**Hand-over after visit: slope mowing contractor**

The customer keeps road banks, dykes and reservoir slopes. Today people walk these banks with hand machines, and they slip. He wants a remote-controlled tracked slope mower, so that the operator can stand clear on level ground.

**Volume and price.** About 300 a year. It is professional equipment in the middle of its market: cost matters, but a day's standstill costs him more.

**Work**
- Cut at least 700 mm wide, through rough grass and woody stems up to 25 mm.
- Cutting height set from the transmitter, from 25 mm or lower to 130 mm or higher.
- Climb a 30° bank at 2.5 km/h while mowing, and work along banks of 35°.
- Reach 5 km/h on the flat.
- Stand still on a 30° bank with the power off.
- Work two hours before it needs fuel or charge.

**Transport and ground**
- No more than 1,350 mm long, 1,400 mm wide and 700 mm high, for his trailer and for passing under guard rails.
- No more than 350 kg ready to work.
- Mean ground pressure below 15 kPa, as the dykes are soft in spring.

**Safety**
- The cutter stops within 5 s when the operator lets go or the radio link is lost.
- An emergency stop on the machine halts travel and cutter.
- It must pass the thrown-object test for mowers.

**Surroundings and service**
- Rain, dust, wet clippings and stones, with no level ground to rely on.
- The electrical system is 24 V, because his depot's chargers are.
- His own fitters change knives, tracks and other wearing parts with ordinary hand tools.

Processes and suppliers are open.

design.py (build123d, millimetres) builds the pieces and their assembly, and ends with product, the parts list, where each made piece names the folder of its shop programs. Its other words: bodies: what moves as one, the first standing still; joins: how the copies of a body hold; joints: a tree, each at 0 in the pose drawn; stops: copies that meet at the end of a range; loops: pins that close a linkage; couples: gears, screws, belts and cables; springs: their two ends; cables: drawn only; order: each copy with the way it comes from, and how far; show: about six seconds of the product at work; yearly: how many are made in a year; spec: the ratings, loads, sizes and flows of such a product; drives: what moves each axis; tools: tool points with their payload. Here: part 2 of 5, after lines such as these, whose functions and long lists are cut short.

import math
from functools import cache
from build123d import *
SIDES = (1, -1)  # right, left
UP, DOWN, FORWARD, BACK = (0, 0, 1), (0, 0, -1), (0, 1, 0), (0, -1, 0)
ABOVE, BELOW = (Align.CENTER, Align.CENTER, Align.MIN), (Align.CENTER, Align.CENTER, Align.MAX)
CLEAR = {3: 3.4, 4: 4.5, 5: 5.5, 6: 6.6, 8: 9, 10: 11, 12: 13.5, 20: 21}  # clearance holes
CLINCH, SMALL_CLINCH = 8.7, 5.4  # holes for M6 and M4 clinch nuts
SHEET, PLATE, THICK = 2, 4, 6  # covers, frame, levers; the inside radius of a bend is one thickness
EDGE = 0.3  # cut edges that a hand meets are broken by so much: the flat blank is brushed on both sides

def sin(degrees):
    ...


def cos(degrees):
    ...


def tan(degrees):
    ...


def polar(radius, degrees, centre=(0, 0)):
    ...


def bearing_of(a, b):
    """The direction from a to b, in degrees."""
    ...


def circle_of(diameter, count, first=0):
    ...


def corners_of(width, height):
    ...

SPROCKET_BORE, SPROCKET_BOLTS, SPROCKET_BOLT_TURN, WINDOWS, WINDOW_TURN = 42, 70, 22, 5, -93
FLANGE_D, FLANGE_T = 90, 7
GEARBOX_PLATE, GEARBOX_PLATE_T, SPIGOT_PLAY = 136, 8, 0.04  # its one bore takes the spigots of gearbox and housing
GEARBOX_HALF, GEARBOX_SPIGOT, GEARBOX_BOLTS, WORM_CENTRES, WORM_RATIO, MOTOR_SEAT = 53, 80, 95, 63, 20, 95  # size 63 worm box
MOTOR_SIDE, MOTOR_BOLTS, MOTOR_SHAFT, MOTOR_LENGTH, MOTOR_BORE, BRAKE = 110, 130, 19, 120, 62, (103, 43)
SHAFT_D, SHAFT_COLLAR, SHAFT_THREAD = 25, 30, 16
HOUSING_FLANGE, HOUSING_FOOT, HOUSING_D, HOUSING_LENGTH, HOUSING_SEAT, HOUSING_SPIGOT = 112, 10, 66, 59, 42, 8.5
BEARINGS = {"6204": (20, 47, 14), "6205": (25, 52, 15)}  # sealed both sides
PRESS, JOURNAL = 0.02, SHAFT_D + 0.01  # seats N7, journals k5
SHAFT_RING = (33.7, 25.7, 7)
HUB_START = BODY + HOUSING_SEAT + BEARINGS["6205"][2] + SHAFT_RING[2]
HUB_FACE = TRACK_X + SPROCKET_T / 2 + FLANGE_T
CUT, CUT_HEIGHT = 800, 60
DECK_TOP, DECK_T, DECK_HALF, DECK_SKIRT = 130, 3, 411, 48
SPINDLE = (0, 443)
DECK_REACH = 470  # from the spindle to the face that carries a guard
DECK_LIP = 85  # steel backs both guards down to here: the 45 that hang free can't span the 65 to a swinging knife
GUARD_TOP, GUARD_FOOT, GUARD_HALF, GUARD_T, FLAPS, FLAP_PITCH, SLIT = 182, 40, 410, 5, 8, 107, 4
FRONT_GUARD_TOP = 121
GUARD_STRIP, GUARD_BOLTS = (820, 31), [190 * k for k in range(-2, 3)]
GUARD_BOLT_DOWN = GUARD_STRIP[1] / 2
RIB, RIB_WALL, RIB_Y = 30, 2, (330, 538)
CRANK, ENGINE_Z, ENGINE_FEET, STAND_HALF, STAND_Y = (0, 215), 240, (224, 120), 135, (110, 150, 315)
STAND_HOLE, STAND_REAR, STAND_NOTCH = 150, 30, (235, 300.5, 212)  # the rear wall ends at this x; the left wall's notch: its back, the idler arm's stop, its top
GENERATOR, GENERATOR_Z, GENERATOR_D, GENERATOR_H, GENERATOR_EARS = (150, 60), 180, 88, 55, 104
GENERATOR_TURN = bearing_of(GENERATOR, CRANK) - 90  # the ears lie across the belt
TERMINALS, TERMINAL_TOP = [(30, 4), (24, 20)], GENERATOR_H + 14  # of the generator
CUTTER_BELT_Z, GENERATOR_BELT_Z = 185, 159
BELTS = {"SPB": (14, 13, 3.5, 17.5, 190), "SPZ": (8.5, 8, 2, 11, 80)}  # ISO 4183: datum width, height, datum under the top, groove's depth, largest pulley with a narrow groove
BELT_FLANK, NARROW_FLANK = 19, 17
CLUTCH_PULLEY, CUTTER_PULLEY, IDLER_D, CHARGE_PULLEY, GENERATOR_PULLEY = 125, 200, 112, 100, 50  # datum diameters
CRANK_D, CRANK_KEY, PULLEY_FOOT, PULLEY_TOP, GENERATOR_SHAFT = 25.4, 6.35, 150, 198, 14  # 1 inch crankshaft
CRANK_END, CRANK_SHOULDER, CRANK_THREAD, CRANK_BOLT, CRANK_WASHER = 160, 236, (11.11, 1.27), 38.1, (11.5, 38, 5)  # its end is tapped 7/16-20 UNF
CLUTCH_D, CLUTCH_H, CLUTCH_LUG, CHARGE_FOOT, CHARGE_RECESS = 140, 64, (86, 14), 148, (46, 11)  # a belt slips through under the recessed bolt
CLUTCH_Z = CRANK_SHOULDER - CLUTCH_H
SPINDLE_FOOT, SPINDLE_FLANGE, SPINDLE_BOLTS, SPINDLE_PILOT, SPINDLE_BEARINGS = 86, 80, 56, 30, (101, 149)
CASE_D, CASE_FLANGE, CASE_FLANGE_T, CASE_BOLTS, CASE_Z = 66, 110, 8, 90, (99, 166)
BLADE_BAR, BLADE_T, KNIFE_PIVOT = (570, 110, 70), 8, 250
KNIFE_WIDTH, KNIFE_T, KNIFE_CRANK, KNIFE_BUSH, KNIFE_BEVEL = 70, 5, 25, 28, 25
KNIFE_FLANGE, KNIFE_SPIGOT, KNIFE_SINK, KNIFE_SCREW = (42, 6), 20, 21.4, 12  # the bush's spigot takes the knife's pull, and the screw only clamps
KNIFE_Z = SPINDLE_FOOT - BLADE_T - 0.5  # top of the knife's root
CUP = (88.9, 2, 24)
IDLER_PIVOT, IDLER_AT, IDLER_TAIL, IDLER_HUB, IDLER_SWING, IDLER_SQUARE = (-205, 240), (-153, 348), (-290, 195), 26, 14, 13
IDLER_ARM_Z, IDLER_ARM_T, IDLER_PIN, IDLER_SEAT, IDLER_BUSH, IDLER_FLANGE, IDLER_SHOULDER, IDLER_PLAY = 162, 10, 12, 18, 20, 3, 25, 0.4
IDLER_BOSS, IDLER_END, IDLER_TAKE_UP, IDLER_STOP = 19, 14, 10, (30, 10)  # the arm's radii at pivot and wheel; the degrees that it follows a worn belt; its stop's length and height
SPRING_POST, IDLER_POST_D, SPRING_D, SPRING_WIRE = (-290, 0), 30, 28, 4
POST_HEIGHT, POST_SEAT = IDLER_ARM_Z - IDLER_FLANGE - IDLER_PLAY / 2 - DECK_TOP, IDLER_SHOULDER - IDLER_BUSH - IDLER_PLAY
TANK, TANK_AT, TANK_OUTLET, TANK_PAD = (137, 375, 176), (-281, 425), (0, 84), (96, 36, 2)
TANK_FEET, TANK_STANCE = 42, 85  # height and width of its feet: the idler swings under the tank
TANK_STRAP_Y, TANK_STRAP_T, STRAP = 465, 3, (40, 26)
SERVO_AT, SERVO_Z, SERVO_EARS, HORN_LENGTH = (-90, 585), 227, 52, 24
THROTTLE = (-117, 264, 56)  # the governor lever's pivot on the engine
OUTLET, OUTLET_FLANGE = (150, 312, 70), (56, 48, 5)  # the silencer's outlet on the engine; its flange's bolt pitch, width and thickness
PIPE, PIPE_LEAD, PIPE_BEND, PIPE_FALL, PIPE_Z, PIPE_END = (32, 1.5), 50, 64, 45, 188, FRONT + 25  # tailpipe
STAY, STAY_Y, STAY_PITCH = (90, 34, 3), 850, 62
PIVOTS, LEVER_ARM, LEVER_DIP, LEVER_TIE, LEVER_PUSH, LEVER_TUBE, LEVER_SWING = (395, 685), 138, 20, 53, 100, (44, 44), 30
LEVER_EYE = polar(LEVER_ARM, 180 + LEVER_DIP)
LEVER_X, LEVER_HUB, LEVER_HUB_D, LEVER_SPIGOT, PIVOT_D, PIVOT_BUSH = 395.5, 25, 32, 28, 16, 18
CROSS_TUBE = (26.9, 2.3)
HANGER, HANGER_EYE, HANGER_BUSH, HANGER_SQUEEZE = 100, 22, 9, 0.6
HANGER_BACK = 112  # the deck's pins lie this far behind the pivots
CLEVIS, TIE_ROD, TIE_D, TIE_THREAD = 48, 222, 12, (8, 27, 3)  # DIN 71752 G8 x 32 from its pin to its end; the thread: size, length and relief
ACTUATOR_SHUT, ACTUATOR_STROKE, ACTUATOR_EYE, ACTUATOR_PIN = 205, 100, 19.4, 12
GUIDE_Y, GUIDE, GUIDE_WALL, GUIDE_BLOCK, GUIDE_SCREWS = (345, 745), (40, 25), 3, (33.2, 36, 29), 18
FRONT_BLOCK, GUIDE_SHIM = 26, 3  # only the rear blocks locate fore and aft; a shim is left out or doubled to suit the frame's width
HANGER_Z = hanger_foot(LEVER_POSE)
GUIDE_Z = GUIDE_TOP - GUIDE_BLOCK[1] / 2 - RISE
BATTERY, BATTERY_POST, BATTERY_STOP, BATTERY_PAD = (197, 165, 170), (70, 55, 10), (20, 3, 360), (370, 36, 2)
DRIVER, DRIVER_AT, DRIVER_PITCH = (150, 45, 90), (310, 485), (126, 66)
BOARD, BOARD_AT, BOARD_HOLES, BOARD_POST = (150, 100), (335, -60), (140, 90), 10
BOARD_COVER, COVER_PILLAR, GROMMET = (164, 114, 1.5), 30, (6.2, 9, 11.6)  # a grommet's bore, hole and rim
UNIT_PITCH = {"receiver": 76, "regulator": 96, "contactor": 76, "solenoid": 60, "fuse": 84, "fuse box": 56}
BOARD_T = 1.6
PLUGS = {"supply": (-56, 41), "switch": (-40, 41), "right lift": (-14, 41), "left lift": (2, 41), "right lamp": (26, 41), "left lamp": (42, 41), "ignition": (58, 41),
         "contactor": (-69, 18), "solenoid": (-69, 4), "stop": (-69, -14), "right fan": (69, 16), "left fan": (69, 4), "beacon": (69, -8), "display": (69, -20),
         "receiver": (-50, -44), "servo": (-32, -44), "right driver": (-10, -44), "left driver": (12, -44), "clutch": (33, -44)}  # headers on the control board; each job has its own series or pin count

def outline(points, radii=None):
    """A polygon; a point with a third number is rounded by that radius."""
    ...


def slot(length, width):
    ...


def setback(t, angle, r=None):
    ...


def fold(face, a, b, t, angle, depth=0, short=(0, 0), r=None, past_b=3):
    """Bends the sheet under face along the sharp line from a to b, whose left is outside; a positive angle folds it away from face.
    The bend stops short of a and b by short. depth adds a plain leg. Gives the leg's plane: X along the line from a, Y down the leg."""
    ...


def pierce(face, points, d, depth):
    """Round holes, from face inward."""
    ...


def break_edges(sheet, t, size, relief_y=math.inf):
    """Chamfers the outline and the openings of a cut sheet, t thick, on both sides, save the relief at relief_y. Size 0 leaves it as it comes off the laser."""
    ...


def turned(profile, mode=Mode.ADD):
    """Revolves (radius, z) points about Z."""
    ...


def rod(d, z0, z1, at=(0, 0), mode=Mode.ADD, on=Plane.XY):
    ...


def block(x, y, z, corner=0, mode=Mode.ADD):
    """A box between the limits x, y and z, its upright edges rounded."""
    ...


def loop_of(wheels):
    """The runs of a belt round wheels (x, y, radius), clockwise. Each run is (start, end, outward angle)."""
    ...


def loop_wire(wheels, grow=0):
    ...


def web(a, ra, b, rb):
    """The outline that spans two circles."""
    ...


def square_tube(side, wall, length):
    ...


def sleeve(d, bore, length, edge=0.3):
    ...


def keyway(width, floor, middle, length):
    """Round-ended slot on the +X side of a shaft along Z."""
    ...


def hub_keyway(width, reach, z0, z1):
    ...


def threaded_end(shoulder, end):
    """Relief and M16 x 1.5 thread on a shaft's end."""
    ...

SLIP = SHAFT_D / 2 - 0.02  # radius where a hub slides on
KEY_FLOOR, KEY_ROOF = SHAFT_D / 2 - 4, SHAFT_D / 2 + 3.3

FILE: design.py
def make_shaft_housing():
    r, end, floor = (BEARINGS["6205"][1] - PRESS) / 2, HOUSING_LENGTH, HOUSING_SEAT - 1  # the gearbox locates the shaft, so this bearing has room on both sides
    spigot = (GEARBOX_SPIGOT - SPIGOT_PLAY) / 2
    with BuildPart() as housing:
        turned([(22, -HOUSING_SPIGOT), (spigot - 0.5, -HOUSING_SPIGOT), (spigot, 0.5 - HOUSING_SPIGOT), (spigot, 0), (HOUSING_FLANGE / 2, 0), (HOUSING_FLANGE / 2, HOUSING_FOOT), (HOUSING_D / 2, HOUSING_FOOT, 3),
                (HOUSING_D / 2, end - 1), (HOUSING_D / 2 - 1, end), (r + 0.6, end), (r, end - 0.6), (r, floor), (22, floor)])
        pierce(Plane.XY.offset(HOUSING_FOOT), circle_of(GEARBOX_BOLTS, 4, 45), CLEAR[8], HOUSING_FOOT)
    return housing.part


def make_shaft_ring():
    with BuildPart() as ring:
        sleeve(*SHAFT_RING)
    return ring.part


def make_sprocket_hub():
    face, r = HUB_FACE - HUB_START, SPROCKET_BORE / 2
    with BuildPart() as hub:
        turned([(SHAFT_D / 2 + 0.5, 0), (r - 1, 0), (r, 1), (r, face - FLANGE_T), (FLANGE_D / 2, face - FLANGE_T), (FLANGE_D / 2, face - 0.5), (FLANGE_D / 2 - 0.5, face), (SHAFT_D / 2, face), (SHAFT_D / 2, 0.5)])
        hub_keyway(8, KEY_ROOF, 0, face)
        pierce(Plane.XY.offset(face), circle_of(SPROCKET_BOLTS, 4, 45), 10.5, FLANGE_T)
    return hub.part


def make_gearbox_case():  # size 63 worm gearbox; the output axis is X
    with BuildPart() as case:
        extrude(Plane.YZ * outline([(-72, -72), (102, -72), (102, 72), (-72, 72)], 10), amount=GEARBOX_HALF - 4, both=True)
        for x in range(-30, 31, 12):  # cooling ribs
            block((x - 3.5, x + 3.5), (92, 103), (-73, 60), mode=Mode.SUBTRACT)
            block((x - 3.5, x + 3.5), (-73, -63), (-73, 73), mode=Mode.SUBTRACT)
        rod(112, -GEARBOX_HALF, GEARBOX_HALF, on=Plane.YZ)
        rod(GEARBOX_SPIGOT - SPIGOT_PLAY, -GEARBOX_HALF - 3, GEARBOX_HALF + 3, on=Plane.YZ)
        rod(78, 70, MOTOR_SEAT - 14, (0, WORM_CENTRES))
        block((-MOTOR_SIDE / 2 + 2, MOTOR_SIDE / 2 - 2), (WORM_CENTRES - MOTOR_SIDE / 2, WORM_CENTRES + MOTOR_SIDE / 2), (MOTOR_SEAT - 14, MOTOR_SEAT), 6)
        rod(110, -22, 22, on=Plane.YZ, mode=Mode.SUBTRACT)  # oil bath
        rod(45.1, -60, 60, on=Plane.YZ, mode=Mode.SUBTRACT)
        rod(35.1, -40, 80.1, (0, WORM_CENTRES), Mode.SUBTRACT)
        rod(30.1, 80, MOTOR_SEAT, (0, WORM_CENTRES), Mode.SUBTRACT)
        rod(20.1, -60.3, -40, (0, WORM_CENTRES), Mode.SUBTRACT)
        rod(70.1, MOTOR_SEAT - 4, MOTOR_SEAT, (0, WORM_CENTRES), Mode.SUBTRACT)
        for face in (Plane.YZ, Plane.YZ.rotated((0, 0, 180))):
            pierce(face.offset(GEARBOX_HALF), circle_of(GEARBOX_BOLTS, 4, 45), 8, 21)
            pierce(face.offset(GEARBOX_HALF + 3), circle_of(66, 12), 8, 2)  # screws of the bearing cover
        pierce(Plane((0, WORM_CENTRES, MOTOR_SEAT)), circle_of(MOTOR_BOLTS, 4, 45), 8, 14)
    return case.part


def make_worm_wheel():
    with BuildPart() as wheel:
        half = [(49.5, 14), (26, 14), (26, 21.8), (22.5, 21.8), (22.5, GEARBOX_HALF + 3), (SHAFT_D / 2, GEARBOX_HALF + 3)]
        turned(half + [(r, -z) for r, z in half[::-1]])
        hub_keyway(8, KEY_ROOF, -60, 60)
    return wheel.part


def make_worm():
    with BuildPart() as worm:
        turned([(0, -60), (10, -60), (10, -39.8), (13, -39.8), (13, 45), (17.5, 45), (17.5, 80), (15, 80), (15, MOTOR_SEAT - 5), (MOTOR_SHAFT / 2, MOTOR_SEAT - 5), (MOTOR_SHAFT / 2, MOTOR_SEAT - 43), (0, MOTOR_SEAT - 43)])
        hub_keyway(6, MOTOR_SHAFT / 2 + 2.8, MOTOR_SEAT - 43, MOTOR_SEAT)
    return worm.part


def make_motor_stator():
    side = MOTOR_SIDE / 2 - 2
    with BuildPart() as stator:
        block((-side, side), (-side - 2, side + 2), (0, 12), 6)
        rod(70, -3, 0)
        with BuildSketch(Plane.XY.offset(12)):
            RegularPolygon(side - 1, 8, major_radius=False, rotation=22.5)
            with PolarLocations(side - 1, 4), GridLocations(0, 8, 1, 5):
                Rectangle(10, 4, mode=Mode.SUBTRACT)
        extrude(amount=MOTOR_LENGTH - 24)
        with BuildSketch(Plane.XY.offset(MOTOR_LENGTH - 12)):
            RegularPolygon(side - 1, 8, major_radius=False, rotation=22.5)
        extrude(amount=12)
        block((-22, 22), (-side - 16, -side + 6), (16, 50), 4)  # terminal box
        rod(MOTOR_BORE, 16, MOTOR_LENGTH - 16, mode=Mode.SUBTRACT)
        rod(MOTOR_SHAFT + 1.1, -3, MOTOR_LENGTH, mode=Mode.SUBTRACT)
        pierce(Plane.XY.offset(12), circle_of(MOTOR_BOLTS, 4, 45), CLEAR[8], 12)
    return stator.part


def make_motor_rotor():
    with BuildPart() as rotor:
        turned([(0, -40), (MOTOR_SHAFT / 2 - 0.02, -40), (MOTOR_SHAFT / 2 - 0.02, -3), (10, -3), (10, 16.2), (MOTOR_BORE / 2 - 0.6, 16.2), (MOTOR_BORE / 2 - 0.6, MOTOR_LENGTH - 16.2), (10, MOTOR_LENGTH - 16.2), (10, MOTOR_LENGTH + 6),
                (30, MOTOR_LENGTH + 6), (30, MOTOR_LENGTH + 12), (5, MOTOR_LENGTH + 12), (5, MOTOR_LENGTH + BRAKE[1] + 4), (0, MOTOR_LENGTH + BRAKE[1] + 4)])  # magnets, then the brake disc
        keyway(6, MOTOR_SHAFT / 2 - 3.5, -22, 28)
    return rotor.part


def make_motor_brake():
    with BuildPart() as brake:
        turned([(31, 0), (BRAKE[0] / 2, 0), (BRAKE[0] / 2, BRAKE[1], 2), (5.5, BRAKE[1]), (5.5, 12.3), (31, 12.3)])
    return brake.part


def make_motor_encoder():
    with BuildPart() as encoder:
        turned([(5.5, 0), (24, 0), (24, 13, 3), (0, 13), (0, 5), (5.5, 5)])
    return encoder.part


# ---- Deck: one weldment
ENGINE_BOLTS = [(CRANK[0] + x, CRANK[1] + y) for x, y in corners_of(*ENGINE_FEET)]
TANK_FOOT = TANK[0] / 2 + 0.5 + TANK_STRAP_T + STRAP[1] / 2 + 2
TANK_BOLTS = [(TANK_AT[0] + s * TANK_FOOT, TANK_STRAP_Y) for s in SIDES]
STAY_BOLTS = [(OUTLET[0] + s * STAY_PITCH / 2, STAY_Y + 0.6 * STAY[1]) for s in SIDES]


def make_deck_top(edge_break=EDGE):
    under, rise = Plane((0, 0, -DECK_T), x_dir=(1, 0, 0), z_dir=DOWN), GUARD_TOP - DECK_TOP + DECK_T
    with BuildPart() as deck:
        block((-DECK_HALF, DECK_HALF), (-DECK_REACH, DECK_REACH), (-DECK_T, 0))
        flange = fold(under, (-DECK_HALF, DECK_REACH), (DECK_HALF, DECK_REACH), DECK_T, 90, rise)
        pierce(flange, [(DECK_HALF + x, rise - GUARD_BOLT_DOWN) for x in GUARD_BOLTS], CLEAR[8], DECK_T)
        wall = fold(Plane.XY, (-DECK_HALF, DECK_REACH), (DECK_HALF, DECK_REACH), DECK_T, 90, DECK_TOP - DECK_LIP)
        pierce(wall, [(DECK_HALF + x, DECK_TOP - FRONT_GUARD_TOP + GUARD_BOLT_DOWN) for x in GUARD_BOLTS], CLEAR[8], DECK_T)
        face = Plane((0, -SPINDLE[1], 0))
        pierce(Plane.XY, [(0, 0)], CASE_D + 0.4, DECK_T)
        pierce(Plane.XY, circle_of(CASE_BOLTS, 4, 45), CLEAR[8], DECK_T)
        pierce(face, ENGINE_BOLTS, 26, DECK_T)  # a socket reaches the engine's bolts; they drain the deck too
        pierce(face, [polar(s * GENERATOR_EARS / 2, GENERATOR_TURN, GENERATOR) for s in SIDES], 26, DECK_T)  # and the generator's
        pierce(face, TANK_BOLTS + STAY_BOLTS, CLEAR[8], DECK_T)
        pierce(face, [IDLER_PIVOT, SPRING_POST], 16.3, DECK_T)
        break_edges(deck, DECK_T, edge_break)
    return deck.part


def make_deck_side(edge_break=EDGE):
    rear, front, edge, guide = SPINDLE[1] - DECK_REACH - 8, SPINDLE[1] + DECK_REACH + 8, DECK_TOP + 10, GUIDE_Z + GUIDE_BLOCK[1] / 2
    pins, eye = [y - HANGER_BACK for y in PIVOTS], HANGER_Z + 20
    with BuildPart() as side:
        extrude(outline([(rear, GUARD_TOP, 3), (rear, DECK_TOP, 10), (rear + 6, DECK_LIP, 10), (rear + 60, DECK_SKIRT, 20), (front - 50, DECK_SKIRT, 20), (front, DECK_LIP - 5, 10), (front, edge, 8),
                         (GUIDE_Y[1] + 40, edge, 8), (GUIDE_Y[1] + 20, guide, 6), (GUIDE_Y[1] - 20, guide, 6), (GUIDE_Y[1] - 50, edge, 10), (pins[1] + 50, edge, 10), (pins[1] + 18, eye, 10), (pins[1] - 50, eye, 10),
                         (pins[1] - 85, edge, 10), (GUIDE_Y[0] + 50, edge, 10), (GUIDE_Y[0] + 20, guide, 6), (GUIDE_Y[0] - 20, guide, 6), (GUIDE_Y[0] - 30, eye, 8), (pins[0] - 18, eye, 10), (pins[0] - 45, DECK_TOP, 10),
                         (rear + 60, DECK_TOP, 10), (rear + 25, GUARD_TOP, 8)]), amount=PLATE)
        top = Plane.XY.offset(PLATE)
        pierce(top, [(y, HANGER_Z) for y in pins], 8.2, PLATE)
        pierce(top, [(y, GUIDE_Z + k * GUIDE_SCREWS / 2) for y in GUIDE_Y for k in SIDES], CLEAR[6], PLATE)
        break_edges(side, PLATE, edge_break)
    return side.part


def make_deck_rib():
    with BuildPart() as rib:
        square_tube(RIB, RIB_WALL, 2 * DECK_HALF)
        pierce(Plane.YZ.offset(RIB / 2), [(0, DECK_HALF)], 6, RIB_WALL)  # vent
    return rib.part


def make_toe_bar():
    """Backs the rear guard: it keeps a foot out, and the flaps off the knives."""
    d, wall = CROSS_TUBE
    with BuildPart() as bar:
        Cylinder(d / 2, 2 * DECK_HALF)
        Hole(d / 2 - wall)
        pierce(Plane.YZ.offset(d / 2), [(0, 0)], 6, d / 2)  # vent
    return bar.part


def make_engine_stand():
    """Three walls brace it both ways. The generator's belt leaves under its right rear corner, and the cutter's through the left wall."""
    rear, front, long, wide = STAND_Y[0] - CRANK[1], STAND_Y[2] - CRANK[1], STAND_Y[2] - STAND_Y[0], 2 * STAND_HALF
    height, band, back, relief, gap = ENGINE_Z - DECK_TOP, ENGINE_Z - GENERATOR_Z - 4, setback(PLATE, 90), 3 * PLATE, PLATE + 0.5
    with BuildPart() as stand:
        block((-STAND_HALF, STAND_HALF), (rear, front), (-PLATE, 0))
        wall, foot = fold(Plane.XY, (STAND_HALF, front), (STAND_HALF, rear), PLATE, 90, short=(0, relief)), STAND_Y[2] - STAND_Y[1]
        extrude(wall * outline([(0, back), (long - relief, back), (long - relief, relief), (long, relief), (long, band), (foot, band, 10), (foot, height), (0, height)]), amount=-PLATE)
        wall, foot = fold(Plane.XY, (STAND_HALF, rear), (-STAND_HALF, rear), PLATE, 90, short=(relief, relief)), STAND_HALF - STAND_REAR
        extrude(wall * outline([(relief, back), (wide - relief, back), (wide - relief, relief), (wide - gap, relief), (wide - gap, height), (foot, height), (foot, band, 10), (gap, band), (gap, relief), (relief, relief)]), amount=-PLATE)
        wall = fold(Plane.XY, (-STAND_HALF, rear), (-STAND_HALF, front), PLATE, 90, short=(relief, 0))
        notch, stop, top = STAND_NOTCH[0] - STAND_Y[0], STAND_NOTCH[1] - STAND_Y[0], ENGINE_Z - STAND_NOTCH[2]
        sill, step = ENGINE_Z - IDLER_ARM_Z - IDLER_ARM_T + 1, height - RIB + 4
        extrude(wall * outline([(relief, back), (long, back), (long, top, 4), (notch, top, 10), (notch, sill, 6), (stop, sill), (stop, step), (long, step), (long, height), (0, height), (0, relief), (relief, relief)]), amount=-PLATE)
        pierce(Plane.XY, [(0, 0)], STAND_HOLE, PLATE)  # the clutch goes through
        block((0, CLUTCH_LUG[0] + 3), (-CLUTCH_LUG[1] / 2 - 1, CLUTCH_LUG[1] / 2 + 1), (-PLATE, 0), 2, Mode.SUBTRACT)  # holds its field loosely against turning
        pierce(Plane.XY, corners_of(*ENGINE_FEET), CLEAR[10], PLATE)
    return stand.part


def make_generator_bracket():
    """Closes round the generator's pulley on three sides, and its tongue roofs the belt as far as the engine stand."""
    half, wide, tongue, height = GENERATOR_EARS / 2 + 22, 48, 44, GENERATOR_Z - DECK_TOP
    with BuildPart() as bracket:
        extrude(outline([(-half, -wide), (half, -wide), (half, wide - 8), (tongue, wide - 8, 6), (tongue, 80, 6), (20, 80, 10), (-tongue, 120, 6), (-tongue, wide - 8, 6), (-half, wide - 8)]), amount=-PLATE)
        fold(Plane.XY, (half, wide - 8), (half, -wide), PLATE, 90, height, (0, 3 * PLATE))
        fold(Plane.XY, (half, -wide), (-half, -wide), PLATE, 90, height, (3 * PLATE, 3 * PLATE))
        fold(Plane.XY, (-half, -wide), (-half, wide - 8), PLATE, 90, height, (3 * PLATE, 0))
        with BuildSketch():
            SlotCenterToCenter(12, 58, rotation=90)
            with GridLocations(GENERATOR_EARS, 0, 2, 1):
                SlotCenterToCenter(12, 8.5, rotation=90)  # the belt is tightened here
        extrude(amount=-PLATE, mode=Mode.SUBTRACT)
    return bracket.part


def make_idler_post():
    h, r, seat = POST_HEIGHT, IDLER_POST_D / 2, POST_HEIGHT - POST_SEAT  # the screw's shoulder stands in the counterbore
    with BuildPart() as post:
        turned([(0, -DECK_T), (7.5, -DECK_T), (8, 0.5 - DECK_T), (8, 0), (r, 0), (r, h - 0.5), (r - 0.5, h), (IDLER_PIN / 2, h), (IDLER_PIN / 2, seat), (5, seat), (5, seat - 18.5), (4.25, seat - 18.5), (4.25, seat - 21), (0, seat - 23.5)])
    return post.part


def make_idler_stop():
    """Catches the idler's arm when the belt is worn out or breaks, and keeps the wheel off the tank."""
    length, height = IDLER_STOP
    with BuildPart() as stop:
        extrude(outline([(-length / 2, 0), (length / 2, 0), (length / 2, height, 4), (-length / 2, height)]), amount=THICK)
    return stop.part


def on_idler_stop():
    """On the rear rib, square to the arm's edge at the end of its take-up."""
    out = loop_of([(*IDLER_PIVOT, IDLER_BOSS), (*IDLER_AT, IDLER_END)])[0][2] + IDLER_TAKE_UP
    x, y = polar(IDLER_BOSS + IDLER_STOP[0] / 2, out, IDLER_PIVOT)
    return Pos(x + (RIB_Y[0] - y) / tan(out - 90), RIB_Y[0], DECK_TOP + RIB) * Rot(0, 0, out) * Pos(0, THICK / 2, 0) * Rot(90, 0, 0)


def make_servo_bracket():
    back = SERVO_AT[1] - RIB_Y[1] - RIB / 2
    with BuildPart() as bracket:
        block((-38, 38), (-back, 20), (-SHEET, 0))
        fold(Plane.XY, (38, -back), (-38, -back), SHEET, 90, SERVO_Z - DECK_TOP)
        block((-20.5, 20.5), (-10.5, 10.5), (-SHEET, 0), 1, Mode.SUBTRACT)
        pierce(Plane.XY, [(s * SERVO_EARS / 2, 0) for s in SIDES], SMALL_CLINCH, SHEET)
    return bracket.part


def slide_block(width):
    _, h, deep = GUIDE_BLOCK
    extrude(outline([(a * (width / 2 - x), b * (h / 2 - y)) for a, b in corners_of(2, 2) for x, y in ((0, 2), (2, 0))[::int(a * b)]]), amount=deep)
    holes = [(0, k * GUIDE_SCREWS / 2) for k in SIDES]
    pierce(Plane.XY.offset(deep), holes, CLEAR[6], deep)
    pierce(Plane.XY.offset(deep), holes, 11, 10)


def make_guide_block():
    with BuildPart() as guide:
        slide_block(GUIDE_BLOCK[0])
    return guide.part


def make_front_block():
    with BuildPart() as guide:
        slide_block(FRONT_BLOCK)
    return guide.part


def make_guide_shim():
    with BuildPart() as shim:
        with BuildSketch():
            RectangleRounded(FRONT_BLOCK, GUIDE_BLOCK[1], 2)
            with GridLocations(0, GUIDE_SCREWS, 1, 2):
                Circle(CLEAR[6] / 2, mode=Mode.SUBTRACT)
        extrude(amount=GUIDE_SHIM)
    return shim.part


PIPE_START = (OUTLET[0], CRANK[1] + OUTLET[1], ENGINE_Z + OUTLET[2])
PIPE_DROP, PIPE_RUN, PIPE_KNEE = PIPE_START[2] - PIPE_Z, PIPE_END - PIPE_START[1], PIPE_BEND * tan(PIPE_FALL / 2)
OUTLET_BOLTS = [(s * OUTLET_FLANGE[0] / 2, 0) for s in SIDES]


def make_tailpipe():
    """Dips under the lift tube, and ends outside the hood at every height of cut."""
    top = PIPE_LEAD + PIPE_KNEE
    with BuildPart() as pipe:
        with BuildLine() as path:
            FilletPolyline((0, 0, 0), (0, top, 0), (0, top + PIPE_DROP / tan(PIPE_FALL), -PIPE_DROP), (0, PIPE_RUN, -PIPE_DROP), radius=PIPE_BEND)
        with BuildSketch(Plane.XZ):
            Circle(PIPE[0] / 2)
            Circle(PIPE[0] / 2 - PIPE[1], mode=Mode.SUBTRACT)
        sweep(path=path.wire())
    return pipe.part


def make_pipe_flange():
    pitch, width, t = OUTLET_FLANGE
    with BuildPart() as flange:
        with BuildSketch():
            for bolt in OUTLET_BOLTS:
                add(web((0, 0), width / 2, bolt, 10))
            Circle(PIPE[0] / 2 + 0.15, mode=Mode.SUBTRACT)
            with GridLocations(pitch, 0, 2, 1):
                Circle(CLEAR[6] / 2, mode=Mode.SUBTRACT)
        extrude(amount=t)
    return flange.part


def make_pipe_stay():
    """The tailpipe slides in it as it grows with the heat."""
    (width, foot, t), height = STAY, PIPE_Z - DECK_TOP
    with BuildPart() as stay:
        extrude(outline([(-width / 2, 0), (width / 2, 0), (width / 2, foot, 6), (-width / 2, foot, 6)]), amount=t)
        leg = fold(Plane((0, 0, 0), x_dir=(1, 0, 0), z_dir=DOWN), (-width / 2, 0), (width / 2, 0), t, 90, 15)
        extrude(leg * outline([(0, 15), (width, 15), (width / 2 + 22, height + 25, 15), (width / 2 - 22, height + 25, 15)]), amount=-t)
        pierce(leg, [(width / 2, height)], PIPE[0] + 0.6, t)
        pierce(Plane((-OUTLET[0], -STAY_Y, t)), STAY_BOLTS, CLEAR[8], t)
    return stay.part


def strap(width, height, t):
    """A hat-shaped strap over a box; its top's underside is at z = 0."""
    half, top = width / 2 + 0.5 + t, Plane.XY.offset(t)
    block((-half, half), (-STRAP[0] / 2, STRAP[0] / 2), (0, t))
    for s in SIDES:
        leg = fold(top, (s * half, s * STRAP[0] / 2), (s * half, -s * STRAP[0] / 2), t, 90, height)
        foot = fold(leg, (0, height), (STRAP[0], height), t, -90, STRAP[1] + 2)
        pierce(foot, [(STRAP[0] / 2, STRAP[1] / 2 + 2)], CLEAR[8], t)


TANK_Z = DECK_TOP + RIB + TANK_FEET
TANK_WAIST = TANK_PAD[2] + TANK_STRAP_T  # pad and strap lie in a groove
TANK_STRAP_Z = TANK_Z + TANK[2] - TANK_STRAP_T


def make_tank_strap():
    with BuildPart() as hat:
        strap(TANK[0], TANK_STRAP_Z - DECK_TOP, TANK_STRAP_T)
    return hat.part


def make_battery_strap():
    with BuildPart() as hat:
        strap(2 * BATTERY[0], BATTERY[2] + BATTERY_PAD[2], SHEET)
    return hat.part


def make_pad(size):
    with BuildPart() as pad:
        Box(*size, align=ABOVE)
    return pad.part


# ---- Cutter, all of it
def spindle_profile():
    low, ring, end = SPINDLE_BEARINGS[0] - SPINDLE_FOOT, SPINDLE_BEARINGS[1] + BEARINGS["6205"][2] - SPINDLE_FOOT, PULLEY_TOP - 1 - SPINDLE_FOOT
    return [(0, -6), (SPINDLE_PILOT / 2 - 1, -6), (SPINDLE_PILOT / 2, -5), (SPINDLE_PILOT / 2, 0), (SPINDLE_FLANGE / 2, 0), (SPINDLE_FLANGE / 2, 10), (16, 10, 2), (16, low), (JOURNAL / 2, low), (JOURNAL / 2, ring), (SLIP, ring + 1),
            (SLIP, end - 1), (SLIP - 1, end), *threaded_end(end, end + 27)]


CUTTER_PULLEY_Z = SPINDLE_BEARINGS[1] + BEARINGS["6205"][2] + SHAFT_RING[2]
SPINDLE_KEY = (CUTTER_PULLEY_Z + 12.5, 20)


def make_spindle():
    with BuildPart() as spindle:
        turned(spindle_profile())
        keyway(8, KEY_FLOOR, SPINDLE_KEY[0] - SPINDLE_FOOT, SPINDLE_KEY[1])
        pierce(Plane.XY.offset(10), circle_of(SPINDLE_BOLTS, 4, 45), 10, 10)  # tapped M10
    return spindle.part


def make_spindle_housing():
    _, seat, width = BEARINGS["6205"]
    (low, high), r, outer = (z - DECK_TOP for z in CASE_Z), (seat - PRESS) / 2, CASE_D / 2
    under, over = SPINDLE_BEARINGS[0] + width - DECK_TOP, SPINDLE_BEARINGS[1] - DECK_TOP
    with BuildPart() as housing:
        turned([(r + 0.6, low), (outer - 1, low), (outer, low + 1), (outer, 0), (CASE_FLANGE / 2, 0), (CASE_FLANGE / 2, CASE_FLANGE_T), (outer, CASE_FLANGE_T, 2), (outer, high - 1), (outer - 1, high),
                (r + 0.6, high), (r, high - 0.6), (r, over), (22, over), (22, under), (r, under), (r, low + 0.6)])
        pierce(Plane.XY.offset(CASE_FLANGE_T), circle_of(CASE_BOLTS, 4, 45), CLEAR[8], CASE_FLANGE_T)
    return housing.part

def make_spindle_spacer():
    with BuildPart() as spacer:
        sleeve(*SHAFT_RING[:2], SPINDLE_BEARINGS[1] - SPINDLE_BEARINGS[0] - BEARINGS["6205"][2])
    return spacer.part


def groove(belt, pitch, z):
    """The (radius, z) corners of a V groove, from below."""
    width, _, sunk, depth, small = BELTS[belt]
    top, slope = pitch / 2 + sunk, tan(NARROW_FLANK if pitch <= small else BELT_FLANK)
    mouth, floor = width / 2 + sunk * slope, width / 2 - (depth - sunk) * slope
    return [(top, z - mouth), (top - depth, z - floor), (top - depth, z + floor), (top, z + mouth)]


def pulley(bore, height, corners, foot=0):
    r = corners[0][0]
    turned([(bore / 2, foot), (r - 0.5, foot), (r, foot + 0.5), *corners, (r, height - 0.5), (r - 0.5, height), (bore / 2 + 0.5, height), (bore / 2, height - 0.5)])


ENGINE_GROOVE, CUTTER_GROOVE = ("SPZ", CHARGE_PULLEY, GENERATOR_BELT_Z - CHARGE_FOOT), ("SPB", CUTTER_PULLEY, CUTTER_BELT_Z - CUTTER_PULLEY_Z)
GENERATOR_GROOVE, GENERATOR_PULLEY_H, CUTTER_HOLES = ("SPZ", GENERATOR_PULLEY, GENERATOR_BELT_Z - PULLEY_FOOT), 20, circle_of(120, 8, 22.5)
CRANK_ROOF, GENERATOR_ROOF = CRANK_D / 2 + 3.3, GENERATOR_SHAFT / 2 + 2.3


def make_engine_pulley():
    """Drives the generator, and clamps the clutch against the crankshaft's shoulder."""
    height = CLUTCH_Z - CHARGE_FOOT
    with BuildPart() as wheel:
        pulley(CRANK_D, height, groove(*ENGINE_GROOVE))
        rod(CHARGE_RECESS[0], 0, CHARGE_RECESS[1], mode=Mode.SUBTRACT)
        hub_keyway(CRANK_KEY, CRANK_ROOF, 0, height)
    return wheel.part


CLUTCH_SLEEVE, CLUTCH_FACE = 35, 34


def make_clutch_rotor():  # turns with the crankshaft
    r, rim = CLUTCH_SLEEVE / 2, CLUTCH_D / 2 - 6
    with BuildPart() as rotor:
        turned([(CRANK_D / 2, 0), (r + 3, 0), (r + 3, 0.8), (r, 0.8), (r, CLUTCH_FACE), (rim, CLUTCH_FACE), (rim, CLUTCH_FACE + 8), (r, CLUTCH_FACE + 8), (r, CLUTCH_H - 2), (r + 3, CLUTCH_H - 2), (r + 3, CLUTCH_H), (CRANK_D / 2, CLUTCH_H)])
        hub_keyway(CRANK_KEY, CRANK_ROOF, 0, CLUTCH_H)
    return rotor.part


def make_clutch_pulley():  # with its armature, which the field draws onto the rotor; without current, springs lay it on the brake ring
    with BuildPart() as wheel:
        pulley(CLUTCH_SLEEVE + 0.1, CLUTCH_FACE - 8, groove("SPB", CLUTCH_PULLEY, CUTTER_BELT_Z - CLUTCH_Z), 1)
        turned([(CLUTCH_SLEEVE / 2 + 0.05, CLUTCH_FACE - 9), (40, CLUTCH_FACE - 9), (40, CLUTCH_FACE - 5), (CLUTCH_D / 2 - 6, CLUTCH_FACE - 5), (CLUTCH_D / 2 - 6, CLUTCH_FACE), (CLUTCH_SLEEVE / 2 + 0.05, CLUTCH_FACE)])
    return wheel.part


def make_clutch_field():
    r, bore, ring = CLUTCH_D / 2, CLUTCH_SLEEVE / 2 + 0.05, CLUTCH_FACE - 5.4
    with BuildPart() as field:
        turned([(bore, CLUTCH_FACE + 8.2), (r - 3, CLUTCH_FACE + 8.2), (r - 3, ring), (r - 14, ring), (r - 14, ring - 2), (r, ring - 2), (r, CLUTCH_H - 2.2), (bore, CLUTCH_H - 2.2)])  # coil, shell and brake ring
        block((r - 4, CLUTCH_LUG[0]), (-CLUTCH_LUG[1] / 2, CLUTCH_LUG[1] / 2), (CLUTCH_H - 8, CLUTCH_H + 3.5))
    return field.part


def make_cutter_pulley():
    height = PULLEY_TOP - CUTTER_PULLEY_Z
    with BuildPart() as wheel:
        pulley(SHAFT_D, height, groove(*CUTTER_GROOVE))
        hub_keyway(8, KEY_ROOF, 0, height)
        pierce(Plane.XY.offset(height), CUTTER_HOLES, 25, height)
    return wheel.part


def make_generator_pulley():
    with BuildPart() as wheel:
        pulley(GENERATOR_SHAFT, GENERATOR_PULLEY_H, groove(*GENERATOR_GROOVE))
        hub_keyway(5, GENERATOR_ROOF, 0, GENERATOR_PULLEY_H)
    return wheel.part


CUTTER_WHEELS = [(*CRANK, CLUTCH_PULLEY / 2), (*IDLER_AT, IDLER_D / 2), (*SPINDLE, CUTTER_PULLEY / 2)]  # the idler bears on the inside of the slack run
GENERATOR_WHEELS = [(*CRANK, CHARGE_PULLEY / 2), (*GENERATOR, GENERATOR_PULLEY / 2)]


def v_belt(belt, wheels):
    width, height, sunk = BELTS[belt][:3]
    (start, _, out), top, low = loop_of(wheels)[0], width / 2 + sunk * tan(NARROW_FLANK), width / 2 - (height - sunk) * tan(BELT_FLANK)
    section = Plane(start, x_dir=polar(1, out), z_dir=polar(1, out - 90)) * outline([(sunk, -top), (sunk, top), (sunk - height, low), (sunk - height, -low)])
    with BuildPart() as loop:
        sweep(section, path=loop_wire(wheels))
    return loop.part


def make_cutter_belt():
    return v_belt("SPB", CUTTER_WHEELS)


def make_generator_belt():
    return v_belt("SPZ", GENERATOR_WHEELS)


def from_pivot(point):
    return point[0] - IDLER_PIVOT[0], point[1] - IDLER_PIVOT[1]


def make_idler_arm():
    tail = from_pivot(IDLER_TAIL)
    with BuildPart() as arm:
        with BuildSketch():
            for end, r in ((IDLER_AT, IDLER_END), (IDLER_TAIL, 13)):
                add(web((0, 0), IDLER_BOSS, from_pivot(end), r))
            with Locations((tail[0] / 2, tail[1] / 2)):
                Rectangle(IDLER_SQUARE, IDLER_SQUARE, rotation=bearing_of((0, 0), tail), mode=Mode.SUBTRACT)  # a 1/2 inch drive swings it back to free the belt
        extrude(amount=IDLER_ARM_T)
        top = Plane.XY.offset(IDLER_ARM_T)
        pierce(top, [(0, 0)], IDLER_SEAT, IDLER_ARM_T)  # H7
        pierce(top, [from_pivot(IDLER_AT), tail], 10, IDLER_ARM_T)  # tapped M10
    return arm.part


def make_blade_carrier(edge_break=EDGE):
    length, middle, end = BLADE_BAR
    with BuildPart() as carrier:
        with BuildSketch():
            for s in SIDES:
                add(web((0, 0), middle / 2, (s * (length - end) / 2, 0), end / 2))
            Circle(SPINDLE_PILOT / 2 + 0.15, mode=Mode.SUBTRACT)
            with Locations(*circle_of(SPINDLE_BOLTS, 4, 45)):
                Circle(CLEAR[10] / 2, mode=Mode.SUBTRACT)
            with GridLocations(2 * KNIFE_PIVOT, 0, 2, 1):
                Circle(KNIFE_SPIGOT / 2, mode=Mode.SUBTRACT)  # H7
        extrude(amount=BLADE_T)
        with GridLocations(2 * KNIFE_PIVOT, 0, 2, 1):
            Cone(KNIFE_SINK / 2, KNIFE_SPIGOT / 2, (KNIFE_SINK - KNIFE_SPIGOT) / 2, align=ABOVE, mode=Mode.SUBTRACT)
        break_edges(carrier, BLADE_T, edge_break)
    return carrier.part


def make_wrap_cup():
    with BuildPart() as cup:
        Cylinder(CUP[0] / 2, CUP[2], align=ABOVE)
        Hole(CUP[0] / 2 - CUP[1])
    return cup.part


KNIFE_DROP, KNIFE_KNEE, KNIFE_EDGE, KNIFE_RADIUS = KNIFE_Z - KNIFE_T - CUT_HEIGHT, 34, 12, 10
KNIFE_TIP = math.sqrt((CUT / 2) ** 2 - (KNIFE_WIDTH / 2 + KNIFE_EDGE) ** 2) - KNIFE_PIVOT


def make_knife():
    """Swings on its bush; the ground edge leads at -Y, and the wing behind it lifts the grass."""
    w, t, r, run = KNIFE_WIDTH, KNIFE_T, KNIFE_RADIUS, KNIFE_DROP / sin(KNIFE_CRANK)
    length, back = KNIFE_TIP - KNIFE_KNEE - run * cos(KNIFE_CRANK), setback(t, -KNIFE_CRANK, r)
    with BuildPart() as knife:
        extrude(outline([(-30, -w / 2, 28), (KNIFE_KNEE, -w / 2), (KNIFE_KNEE, w / 2), (-30, w / 2, 28)]), amount=-t)
        ramp = fold(Plane.XY, (KNIFE_KNEE, w / 2), (KNIFE_KNEE, -w / 2), t, KNIFE_CRANK, run, r=r)
        flat = fold(ramp, (0, run), (w, run), t, -KNIFE_CRANK, r=r)
        extrude(flat * outline([(0, back), (w, back), (w, 10), (w + KNIFE_EDGE, 22), (w + KNIFE_EDGE, length), (0, length)]), amount=-t)
        fold(flat, (0, 26), (0, length), t, -KNIFE_CRANK, 24, (0, 4), r)
        edge, z = -w / 2 - KNIFE_EDGE, -KNIFE_DROP - t
        extrude(Plane.YZ * outline([(edge, z), (edge + t / tan(KNIFE_BEVEL), z + t), (edge, z + t)]), amount=KNIFE_TIP, mode=Mode.SUBTRACT)
        pierce(Plane.XY, [(0, 0)], KNIFE_BUSH + 0.6, t)
    return knife.part


def make_knife_bush(stock=0):
    h, r, spigot = KNIFE_T + 0.5, KNIFE_BUSH / 2 + stock, KNIFE_SPIGOT / 2 - 0.015 + stock  # stock is left for grinding
    (flange, t), top, bore, sink = KNIFE_FLANGE, KNIFE_T + BLADE_T, KNIFE_SCREW / 2 + 0.25, COUNTERSINK * KNIFE_SCREW / 2
    with BuildPart() as bush:  # the screw's head lies flush in its hardened flange
        turned([(sink, -t), (flange / 2 - 3, -t), (flange / 2, 3 - t), (flange / 2, 0), (r, 0, 0.5), (r, h - 0.4), (r - 0.4, h), (spigot, h, 0.5), (spigot, top - 0.6), (spigot - 0.6, top), (bore, top), (bore, sink - bore - t)])
    return bush.part


# ---- Lift, all of it
def lever(arms):
    with BuildSketch(mode=Mode.PRIVATE) as plate:
        for end, r in [(LEVER_EYE, 12), *arms]:
            add(web((0, 0), 24, end, r))
    extrude(plate.sketch, amount=THICK)
    top = Plane.XY.offset(THICK)
    pierce(top, [(0, 0)], LEVER_SPIGOT + 0.2, THICK)
    pierce(top, [LEVER_EYE, (0, LEVER_TIE)], 8.2, THICK)


def make_front_lever():
    with BuildPart() as plate:
        lever([((0, LEVER_PUSH), 14), (LEVER_TUBE, 21)])
        pierce(Plane.XY.offset(THICK), [(0, LEVER_PUSH)], 10.2, THICK)
        pierce(Plane.XY.offset(THICK), [LEVER_TUBE], CROSS_TUBE[0] + 0.3, THICK)
    return plate.part


def make_rear_lever():
    with BuildPart() as plate:
        lever([((0, LEVER_TIE), 12)])
    return plate.part


def make_lever_hub(stock=0):
    r, h = PIVOT_BUSH / 2, LEVER_HUB  # stock is left for reaming after welding
    with BuildPart() as hub:
        turned([(r - stock, 0), (LEVER_SPIGOT / 2 - 0.5, 0), (LEVER_SPIGOT / 2, 0.5), (LEVER_SPIGOT / 2, THICK), (LEVER_HUB_D / 2, THICK), (LEVER_HUB_D / 2, h - 0.5), (LEVER_HUB_D / 2 - 0.5, h), (r + 0.6, h), (r - stock, h - 0.6 - stock)])
    return hub.part


def make_lift_tube():
    with BuildPart() as tube:
        Cylinder(CROSS_TUBE[0] / 2, 2 * (LEVER_X + THICK))
        Hole(CROSS_TUBE[0] / 2 - CROSS_TUBE[1])
    return tube.part


def make_hanger():
    with BuildPart() as hanger:
        with BuildSketch():
            SlotCenterPoint((HANGER / 2, 0), (0, 0), HANGER_EYE + 14)
            with Locations((0, 0), (HANGER, 0)):
                Circle((HANGER_EYE - HANGER_SQUEEZE) / 2, mode=Mode.SUBTRACT)
        extrude(amount=THICK / 2, both=True)
    return hanger.part


def make_tie_rod():
    """Buckles at about 14 kN; a deck that grounds and lifts the machine's tail pushes it with 3.6."""
    (d, length, relief), end, r = TIE_THREAD, TIE_ROD / 2, TIE_D / 2
    neck, shoulder = end - length, end - length - relief
    half = [(r, shoulder - 0.5), (r - 0.5, shoulder), (d / 2 - 0.9, shoulder), (d / 2 - 0.9, neck), (d / 2, neck), (d / 2, end - 1), (d / 2 - 1, end), (0, end)]
    with BuildPart() as tie:
        turned(half + [(radius, -z) for radius, z in half[::-1]])
    return tie.part


def make_actuator_housing():
    low, gear, off, top = 14, 30, 38, ACTUATOR_SHUT - 20
    with BuildPart() as housing:
        with BuildSketch(Plane.XY.offset(low)):
            SlotCenterPoint((-off / 2, 0), (0, 0), 42)
        extrude(amount=gear)
        fillet(housing.edges().group_by(Axis.Z)[0] + housing.edges().group_by(Axis.Z)[-1], 2.5)
        block((-11, 11), (-ACTUATOR_EYE / 2, ACTUATOR_EYE / 2), (0, low))
        rod(22, -ACTUATOR_EYE / 2, ACTUATOR_EYE / 2, on=Plane.XZ)
        rod(ACTUATOR_PIN + 0.2, -20, 20, on=Plane.XZ, mode=Mode.SUBTRACT)
        rod(10, low - 10, low, (-off, 0))  # cable gland
        rod(33, low + gear, top)
        rod(36, top - 14, top)  # end cap with the wiper
        rod(ACTUATOR_EYE + 0.3, low + gear - 2, top, mode=Mode.SUBTRACT)
    return housing.part


def make_actuator_motor():
    with BuildPart() as motor:
        rod(36, 44, 110, (-38, 0))
        fillet(motor.edges().group_by(Axis.Z)[-1], 3)
    return motor.part


def make_actuator_rod():
    with BuildPart() as ram:
        rod(ACTUATOR_EYE, 44, ACTUATOR_SHUT + 13)
        chamfer(ram.edges().group_by(Axis.Z)[-1], 2)
        pierce(Plane.XZ.offset(20), [(0, ACTUATOR_SHUT)], ACTUATOR_PIN + 0.2, 40)
    return ram.part


def make_clevis():  # DIN 71752 G8 x 32; the pin lies along Y
    with BuildPart() as clevis:
        extrude(Plane.XZ * outline([(-8, -10, 6), (8, -10, 6), (8, CLEVIS - 12), (-8, CLEVIS - 12)]), amount=8, both=True)
        rod(14, CLEVIS - 12, CLEVIS)
        block((-9, 9), (-4.05, 4.05), (-11, 32), mode=Mode.SUBTRACT)
        rod(8.05, -9, 9, on=Plane.XZ, mode=Mode.SUBTRACT)
        rod(8, 32, CLEVIS, mode=Mode.SUBTRACT)
    return clevis.part


SHROUD_TOP = 248


def make_engine_block():
    with BuildPart() as engine:
        turned([(0, 0), (105, 0), (120, 25), (120, 48), (112, 52), (112, 135, 12), (0, 135)])
        for x, y in corners_of(*ENGINE_FEET):
            rod(30, 0, 34, (x, y))
        block((-46, 46), (80, 232), (42, 134), 8)
        for y in range(122, 222, 11):  # cooling fins
            block((-62, 62), (y, y + 3), (32, 144))
        block((-60, 60), (228, 272), (34, 142), 6)  # head
        block((-44, 44), (270, 300), (50, 126), 10)  # valve cover
        rod(34, -105, -55, (250, 92), on=Plane.YZ)  # intake
        block((-135, -100), (228, 272), (62, 122), 8)  # carburettor
        rod(6.1, THROTTLE[2], THROTTLE[2] + 24.1, THROTTLE[:2], Mode.SUBTRACT)
        rod(9.1, THROTTLE[2] + 15.9, THROTTLE[2] + 18.1, THROTTLE[:2], Mode.SUBTRACT)
        rod(32, 58, 100, (250, 80), on=Plane.YZ)  # exhaust port
        rod(100, 134, 150)
        rod(30.1, -1, 151, mode=Mode.SUBTRACT)
        rod(150, 40, 115, mode=Mode.SUBTRACT)
        pierce(Plane.XY.offset(28), corners_of(*ENGINE_FEET), 10, 28)
    return engine.part


def make_crankshaft():
    end, shoulder, tapped = CRANK_END - ENGINE_Z, CRANK_SHOULDER - ENGINE_Z, CRANK_THREAD[0] / 2
    with BuildPart() as crank:
        turned([(tapped, end), (CRANK_D / 2 - 1, end), (CRANK_D / 2 - 0.02, end + 1), (CRANK_D / 2 - 0.02, shoulder), (15, shoulder), (15, 40.2), (62, 40.2), (62, 114.8), (15, 114.8), (15, 156),
                (108, 156), (108, 205, 6), (30, 205), (30, SHROUD_TOP + 2), (0, SHROUD_TOP + 2), (0, end + CRANK_BOLT), (tapped, end + CRANK_BOLT)])  # webs, then the flywheel
        keyway(CRANK_KEY, CRANK_D / 2 - 3.2, (end + shoulder) / 2, 70)
    return crank.part


def make_engine_screen():
    with BuildPart() as screen:
        rod(156, SHROUD_TOP + 2, SHROUD_TOP + 5)
        with BuildSketch(Plane.XY.offset(SHROUD_TOP)), PolarLocations(54, 18):
            SlotOverall(38, 6)
        extrude(amount=6, mode=Mode.SUBTRACT)
    return screen.part


def make_engine_grille():  # stands still over the turning screen
    with BuildPart() as grille:
        turned([(89, 0), (92, 0), (92, 22, 8), (0, 22), (0, 19), (89, 19, 5)])
        with BuildSketch(Plane.XY.offset(16)), PolarLocations(57, 20):
            SlotOverall(48, 6)
        extrude(amount=8, mode=Mode.SUBTRACT)
    return grille.part


def make_engine_shroud():
    def plan(z, less):
        return Plane.XY.offset(z) * web((0, 0), 166 - less, (0, 185), 80 - less)
    with BuildPart() as shroud:
        extrude(plan(144, 0), amount=SHROUD_TOP - 144)
        fillet(shroud.edges().group_by(Axis.Z)[-1], 30)
        extrude(plan(147, 14), amount=SHROUD_TOP - 162, mode=Mode.SUBTRACT)
        rod(100, 143, 148, mode=Mode.SUBTRACT)
        rod(140, SHROUD_TOP - 24, SHROUD_TOP + 1, mode=Mode.SUBTRACT)
    return shroud.part


def make_throttle_lever():
    with BuildPart() as lever:
        turned([(0, 0), (3, 0), (3, 16), (4.5, 16), (4.5, 18), (3, 18), (3, 24), (0, 24)])
        extrude(web((0, 0), 6, (-HORN_LENGTH, 0), 3.5), amount=3)
        pierce(Plane.XY.offset(3), [(-HORN_LENGTH, 0)], 2, 3)
    return lever.part


def make_air_cleaner():
    with BuildPart() as cleaner:
        block((-196, -135), (150, 285), (70, 200), 18)
        fillet(cleaner.edges().group_by(Axis.Z)[-1], 10)
    return cleaner.part


def make_silencer():
    with BuildPart() as silencer:
        block((100, 196), (125, 300), (28, 132), 20)
        fillet(silencer.edges().group_by(Axis.Z)[-1] + silencer.edges().group_by(Axis.Z)[0], 12)
        face = Plane(OUTLET, x_dir=(1, 0, 0), z_dir=FORWARD)
        extrude(face * slot(OUTLET_FLANGE[0] + 20, OUTLET_FLANGE[1]), amount=-16)
        pierce(face, [(0, 0)], PIPE[0] - 2 * PIPE[1], 40)
        pierce(face, OUTLET_BOLTS, 6, 15)
    return silencer.part


STARTER = polar(150, 243)


def make_starter():
    with BuildPart() as starter:
        rod(62, 56, 144, STARTER)
        fillet(starter.edges().group_by(Axis.Z)[0], 5)
        rod(8, 44, 56, STARTER)  # terminal
    return starter.part


def make_oil_filter():
    with BuildPart() as can:
        rod(66, 112, 180, (0, 86), on=Plane.YZ)
        fillet(can.edges().group_by(Axis.X)[-1], 8)
    return can.part


def make_generator_housing():
    with BuildPart() as housing:
        turned([(0, -3), (25, -3), (25, 0), (GENERATOR_D / 2, 0), (GENERATOR_D / 2, GENERATOR_H, 4), (0, GENERATOR_H)])
        extrude(slot(GENERATOR_EARS + 18, 18), amount=22)
        for terminal in TERMINALS:
            rod(7, GENERATOR_H, TERMINAL_TOP, terminal)
        rod(62, 6, GENERATOR_H - 6, mode=Mode.SUBTRACT)
        rod(18.1, -3, GENERATOR_H - 2, mode=Mode.SUBTRACT)
        pierce(Plane.XY.offset(22), [(s * GENERATOR_EARS / 2, 0) for s in SIDES], 8.5, 22)
    return housing.part


def make_generator_rotor():
    end, shoulder, r = PULLEY_FOOT + 1 - GENERATOR_Z, PULLEY_FOOT + GENERATOR_PULLEY_H - GENERATOR_Z, GENERATOR_SHAFT / 2 - 0.02
    with BuildPart() as rotor:
        turned([(2.5, end), (r, end), (r, shoulder), (9, shoulder), (9, 6.2), (30.4, 6.2), (30.4, GENERATOR_H - 6.2), (9, GENERATOR_H - 6.2), (9, GENERATOR_H - 2.5), (0, GENERATOR_H - 2.5), (0, end + 15), (2.5, end + 15)])
        keyway(5, GENERATOR_SHAFT / 2 - 3, (end + shoulder) / 2, 16)
    return rotor.part


FILLER, VENT = (12, -TANK[1] / 2 + 40), (0, -20)


def make_tank():
    w, l, h = TANK
    waist = TANK_STRAP_Y - TANK_AT[1]
    with BuildPart() as tank:
        Box(w, l, h, align=ABOVE)
        fillet(tank.edges(), 14)
        for y in RIB_Y:
            block((-TANK_STANCE / 2, TANK_STANCE / 2), (y - TANK_AT[1] - RIB / 2, y - TANK_AT[1] + RIB / 2), (-TANK_FEET, 2), 5)
        block((-w, w), (waist - STRAP[0] / 2 - 0.5, waist + STRAP[0] / 2 + 0.5), (h - TANK_WAIST, h + 1), mode=Mode.SUBTRACT)
        rod(48, h - 2, h + 22, FILLER)
        block((-w / 2 + 4, w / 2 - 4), (-l / 2 + 4, l / 2 - 4), (5, h - 9), 11, Mode.SUBTRACT)
        rod(40, h - 10, h + 23, FILLER, Mode.SUBTRACT)
        rod(26, h - 36, h + 14, VENT)  # roll-over valve: a float shuts it when petrol reaches it
        rod(7, 0, 30, (VENT[1], h + 8), on=Plane.YZ)
        rod(9, -4.5, w / 2 + 16, TANK_OUTLET, on=Plane.YZ)  # the pick-up hose hangs from the middle; its weighted strainer follows the petrol to either end, and is drawn at rest
        rod(9, 26, TANK_OUTLET[1] - 2, (0, TANK_OUTLET[0]))
        rod(22, 7, 27, (0, TANK_OUTLET[0]))
        rod(5, -2.5, w / 2 + 17, TANK_OUTLET, Mode.SUBTRACT, Plane.YZ)
        rod(4, 6, TANK_OUTLET[1], (0, TANK_OUTLET[0]), Mode.SUBTRACT)
    return tank.part


def make_tank_cap():
    with BuildPart() as cap:
        rod(62, -16, 6)
        fillet(cap.edges().group_by(Axis.Z)[-1], 3)
        pierce(Plane.XY.offset(6), circle_of(68, 10), 11, 22)
        rod(48, -16, 0, mode=Mode.SUBTRACT)
    return cap.part


def make_idler_wheel():
    with BuildPart() as wheel:
        pulley(18.1, IDLER_HUB - 1.2, groove("SPB", IDLER_D, IDLER_HUB / 2), 1.2)
        for z in (0, IDLER_HUB - 11):  # its pressed halves are dished
            turned([(24, z), (38, z), (38, z + 11), (24, z + 11)], Mode.SUBTRACT)
    return wheel.part


def make_idler_sleeve():
    with BuildPart() as inner:
        turned([(5.1, 0), (11, 0), (11, 1), (9, 1), (9, IDLER_HUB - 1), (11, IDLER_HUB - 1), (11, IDLER_HUB), (5.1, IDLER_HUB)])
    return inner.part


SPRING_LENGTH = IDLER_TAIL[1] - SPRING_POST[1]


def make_idler_spring():
    r, eye = SPRING_WIRE / 2, SPRING_D - 2 * SPRING_WIRE
    inset = (eye - IDLER_PIN) / 2  # the closed eyes bear on their screws
    with BuildPart() as spring:
        rod(SPRING_D, inset + eye / 2 + 1, SPRING_LENGTH - inset - eye / 2 - 1)
        rod(eye, 0, SPRING_LENGTH, mode=Mode.SUBTRACT)
        for z in (inset, SPRING_LENGTH - inset):
            rod(SPRING_D + 2, -r, r, (0, z), on=Plane.XZ)
            rod(eye, -r, r, (0, z), Mode.SUBTRACT, Plane.XZ)
    return spring.part


def make_servo_case():
    with BuildPart() as case:
        block((-20, 20), (-10, 10), (-27, 10), 1.5)
        block((-SERVO_EARS / 2 - 5, SERVO_EARS / 2 + 5), (-9, 9), (0, 2.5), 2)
        pierce(Plane.XY.offset(2.5), [(s * SERVO_EARS / 2, 0) for s in SIDES], CLEAR[4], 2.5)
        pierce(Plane.XY.offset(10), [(10, 0)], 6.1, 8)
    return case.part


def make_servo_horn():
    with BuildPart() as horn:
        rod(6, 2.2, 14)
        extrude(Plane.XY.offset(14) * web((0, 0), 6, (-HORN_LENGTH, 0), 3.5), amount=3)
        pierce(Plane.XY.offset(17), [(-HORN_LENGTH, 0)], 2, 3)
    return horn.part


def make_battery():
    w, d, h = BATTERY
    with BuildPart() as battery:
        block((-w / 2, w / 2), (-d / 2, d / 2), (0, h), 6)
        fillet(battery.edges().group_by(Axis.Z)[-1], 3)
        for s in SIDES:
            rod(16, h, h + BATTERY_POST[2], (s * BATTERY_POST[0], BATTERY_POST[1]))
        pierce(Plane.XY.offset(h + BATTERY_POST[2]), [(s * BATTERY_POST[0], BATTERY_POST[1]) for s in SIDES], 6, 15)
    return battery.part


def make_motor_driver():
    w, d, h = DRIVER
    with BuildPart() as driver:
        block((-w / 2, w / 2), (-h / 2, h / 2), (0, d), 5)
        for y in range(-32, 33, 8):
            block((-w / 2, w / 2), (y - 2.5, y + 2.5), (d - 12, d), mode=Mode.SUBTRACT)
        block((-70, 70), (-h / 2 - 14, -h / 2), (8, 28))  # terminals and keyed plugs
        pierce(Plane.XY.offset(12), corners_of(*DRIVER_PITCH), 5, 12)
    return driver.part


def footed(unit, width):
    """The two-hole foot of a bought unit."""
    extrude(slot(UNIT_PITCH[unit] + width, width), amount=3)
    pierce(Plane.XY.offset(3), [(s * UNIT_PITCH[unit] / 2, 0) for s in SIDES], CLEAR[5], 3)


def make_receiver():
    with BuildPart() as unit:
        footed("receiver", 16)
        block((-30, 30), (-17, 17), (0, 20), 3)
    return unit.part


def make_regulator():
    with BuildPart() as unit:
        footed("regulator", 18)
        block((-39, 39), (-36, 36), (0, 36), 4)
        for y in range(-28, 29, 8):
            block((-40, 40), (y - 2, y + 2), (22, 36), mode=Mode.SUBTRACT)
    return unit.part


def make_contactor():
    with BuildPart() as unit:
        footed("contactor", 18)
        rod(56, 0, 58)
        for s in SIDES:
            rod(12, 58, 72, (s * 14, 0))
    return unit.part


def make_solenoid():
    with BuildPart() as unit:
        footed("solenoid", 18)
        rod(38, 0, 36)
        block((-20, 20), (-20, 20), (36, 48), 4)
        for s in SIDES:
            rod(9, 48, 62, (s * 11, 0))
    return unit.part


def make_fuse():
    with BuildPart() as unit:
        footed("fuse", 16)
        block((-34, 34), (-15, 15), (0, 22), 3)
        for s in SIDES:
            rod(12, 22, 34, (s * 25, 0))
    return unit.part


def make_fuse_box():
    with BuildPart() as unit:
        footed("fuse box", 14)
        block((-20, 20), (-15, 15), (0, 26), 3)
    return unit.part


FUSE_BAR = 2.5


def make_terminal_fuse():
    with BuildPart() as unit:
        block((-9.5, 9.5), (-40, 10), (0, FUSE_BAR), 3)
        block((-11, 11), (-41, -19), (0, 34), 4)  # fuse, stud and cap
        pierce(Plane.XY.offset(FUSE_BAR), [(0, 0)], CLEAR[6], FUSE_BAR)
    return unit.part


def make_isolator():
    with BuildPart() as unit:
        turned([(0, -42), (23, -42, 3), (23, -SHEET), (11, -SHEET), (11, 14), (0, 14)])
        for s in SIDES:
            rod(10, -56, -42, (s * 12, 0))
    return unit.part


def make_isolator_key():
    with BuildPart() as key:
        rod(14, 14, 26)
        block((-6, 34), (-4, 4), (24, 40), 3.5)
    return key.part


def make_control_board():
    with BuildPart() as board:
        with BuildSketch():
            RectangleRounded(*BOARD, 3)
            with Locations(*corners_of(*BOARD_HOLES)):
                Circle(1.6, mode=Mode.SUBTRACT)
        extrude(amount=BOARD_T)
    return board.part


COVER_ROOF = BOARD_POST + BOARD_T + COVER_PILLAR + BOARD_COVER[2]  # over the floor


def make_board_cover():
    """Keeps off the board what the fans let in; each lead comes up through a grommet."""
    w, d, t = BOARD_COVER
    back, relief, gap, skirt, corners = setback(t, 90), 3 * t, t + 0.3, COVER_ROOF - 1, corners_of(w, d)[::-1]
    with BuildPart() as cover:
        block((-w / 2, w / 2), (-d / 2, d / 2), (-t, 0))
        for a, b in zip(corners, corners[1:] + corners[:1]):
            wall, long = fold(Plane.XY, a, b, t, 90, short=(relief, relief)), math.dist(a, b)
            extrude(wall * outline([(relief, back), (long - relief, back), (long - relief, relief), (long - gap, relief), (long - gap, skirt), (gap, skirt), (gap, relief), (relief, relief)]), amount=-t)
        pierce(Plane.XY, corners_of(*BOARD_HOLES), CLEAR[3], t)
        pierce(Plane.XY, PLUGS.values(), GROMMET[1], t)
    return cover.part


def make_grommet():
    (bore, hole, rim), t = (d / 2 for d in GROMMET), BOARD_COVER[2]
    with BuildPart() as grommet:
        turned([(bore, -t - 1), (rim, -t - 1), (rim, -t), (hole, -t), (hole, 0), (rim, 0), (rim, 1), (bore, 1)])
    return grommet.part


def make_beacon_base():
    with BuildPart() as base:
        turned([(0, -22), (8, -22), (8, 0), (39, 0), (39, 8), (0, 8)])
    return base.part


def make_beacon_lens():
    with BuildPart() as lens:
        turned([(35, 8), (37, 8), (36, 25, 3), (0, 26), (0, 24), (34, 23)])
    return lens.part


def make_power_switch():
    with BuildPart() as switch:
        turned([(0, -42), (10, -42), (10, -14), (11, -14), (11, 0), (15, 0), (15, 8, 2), (0, 8)])
        block((-13, 13), (-4, 4), (8, 24), 2)
    return switch.part
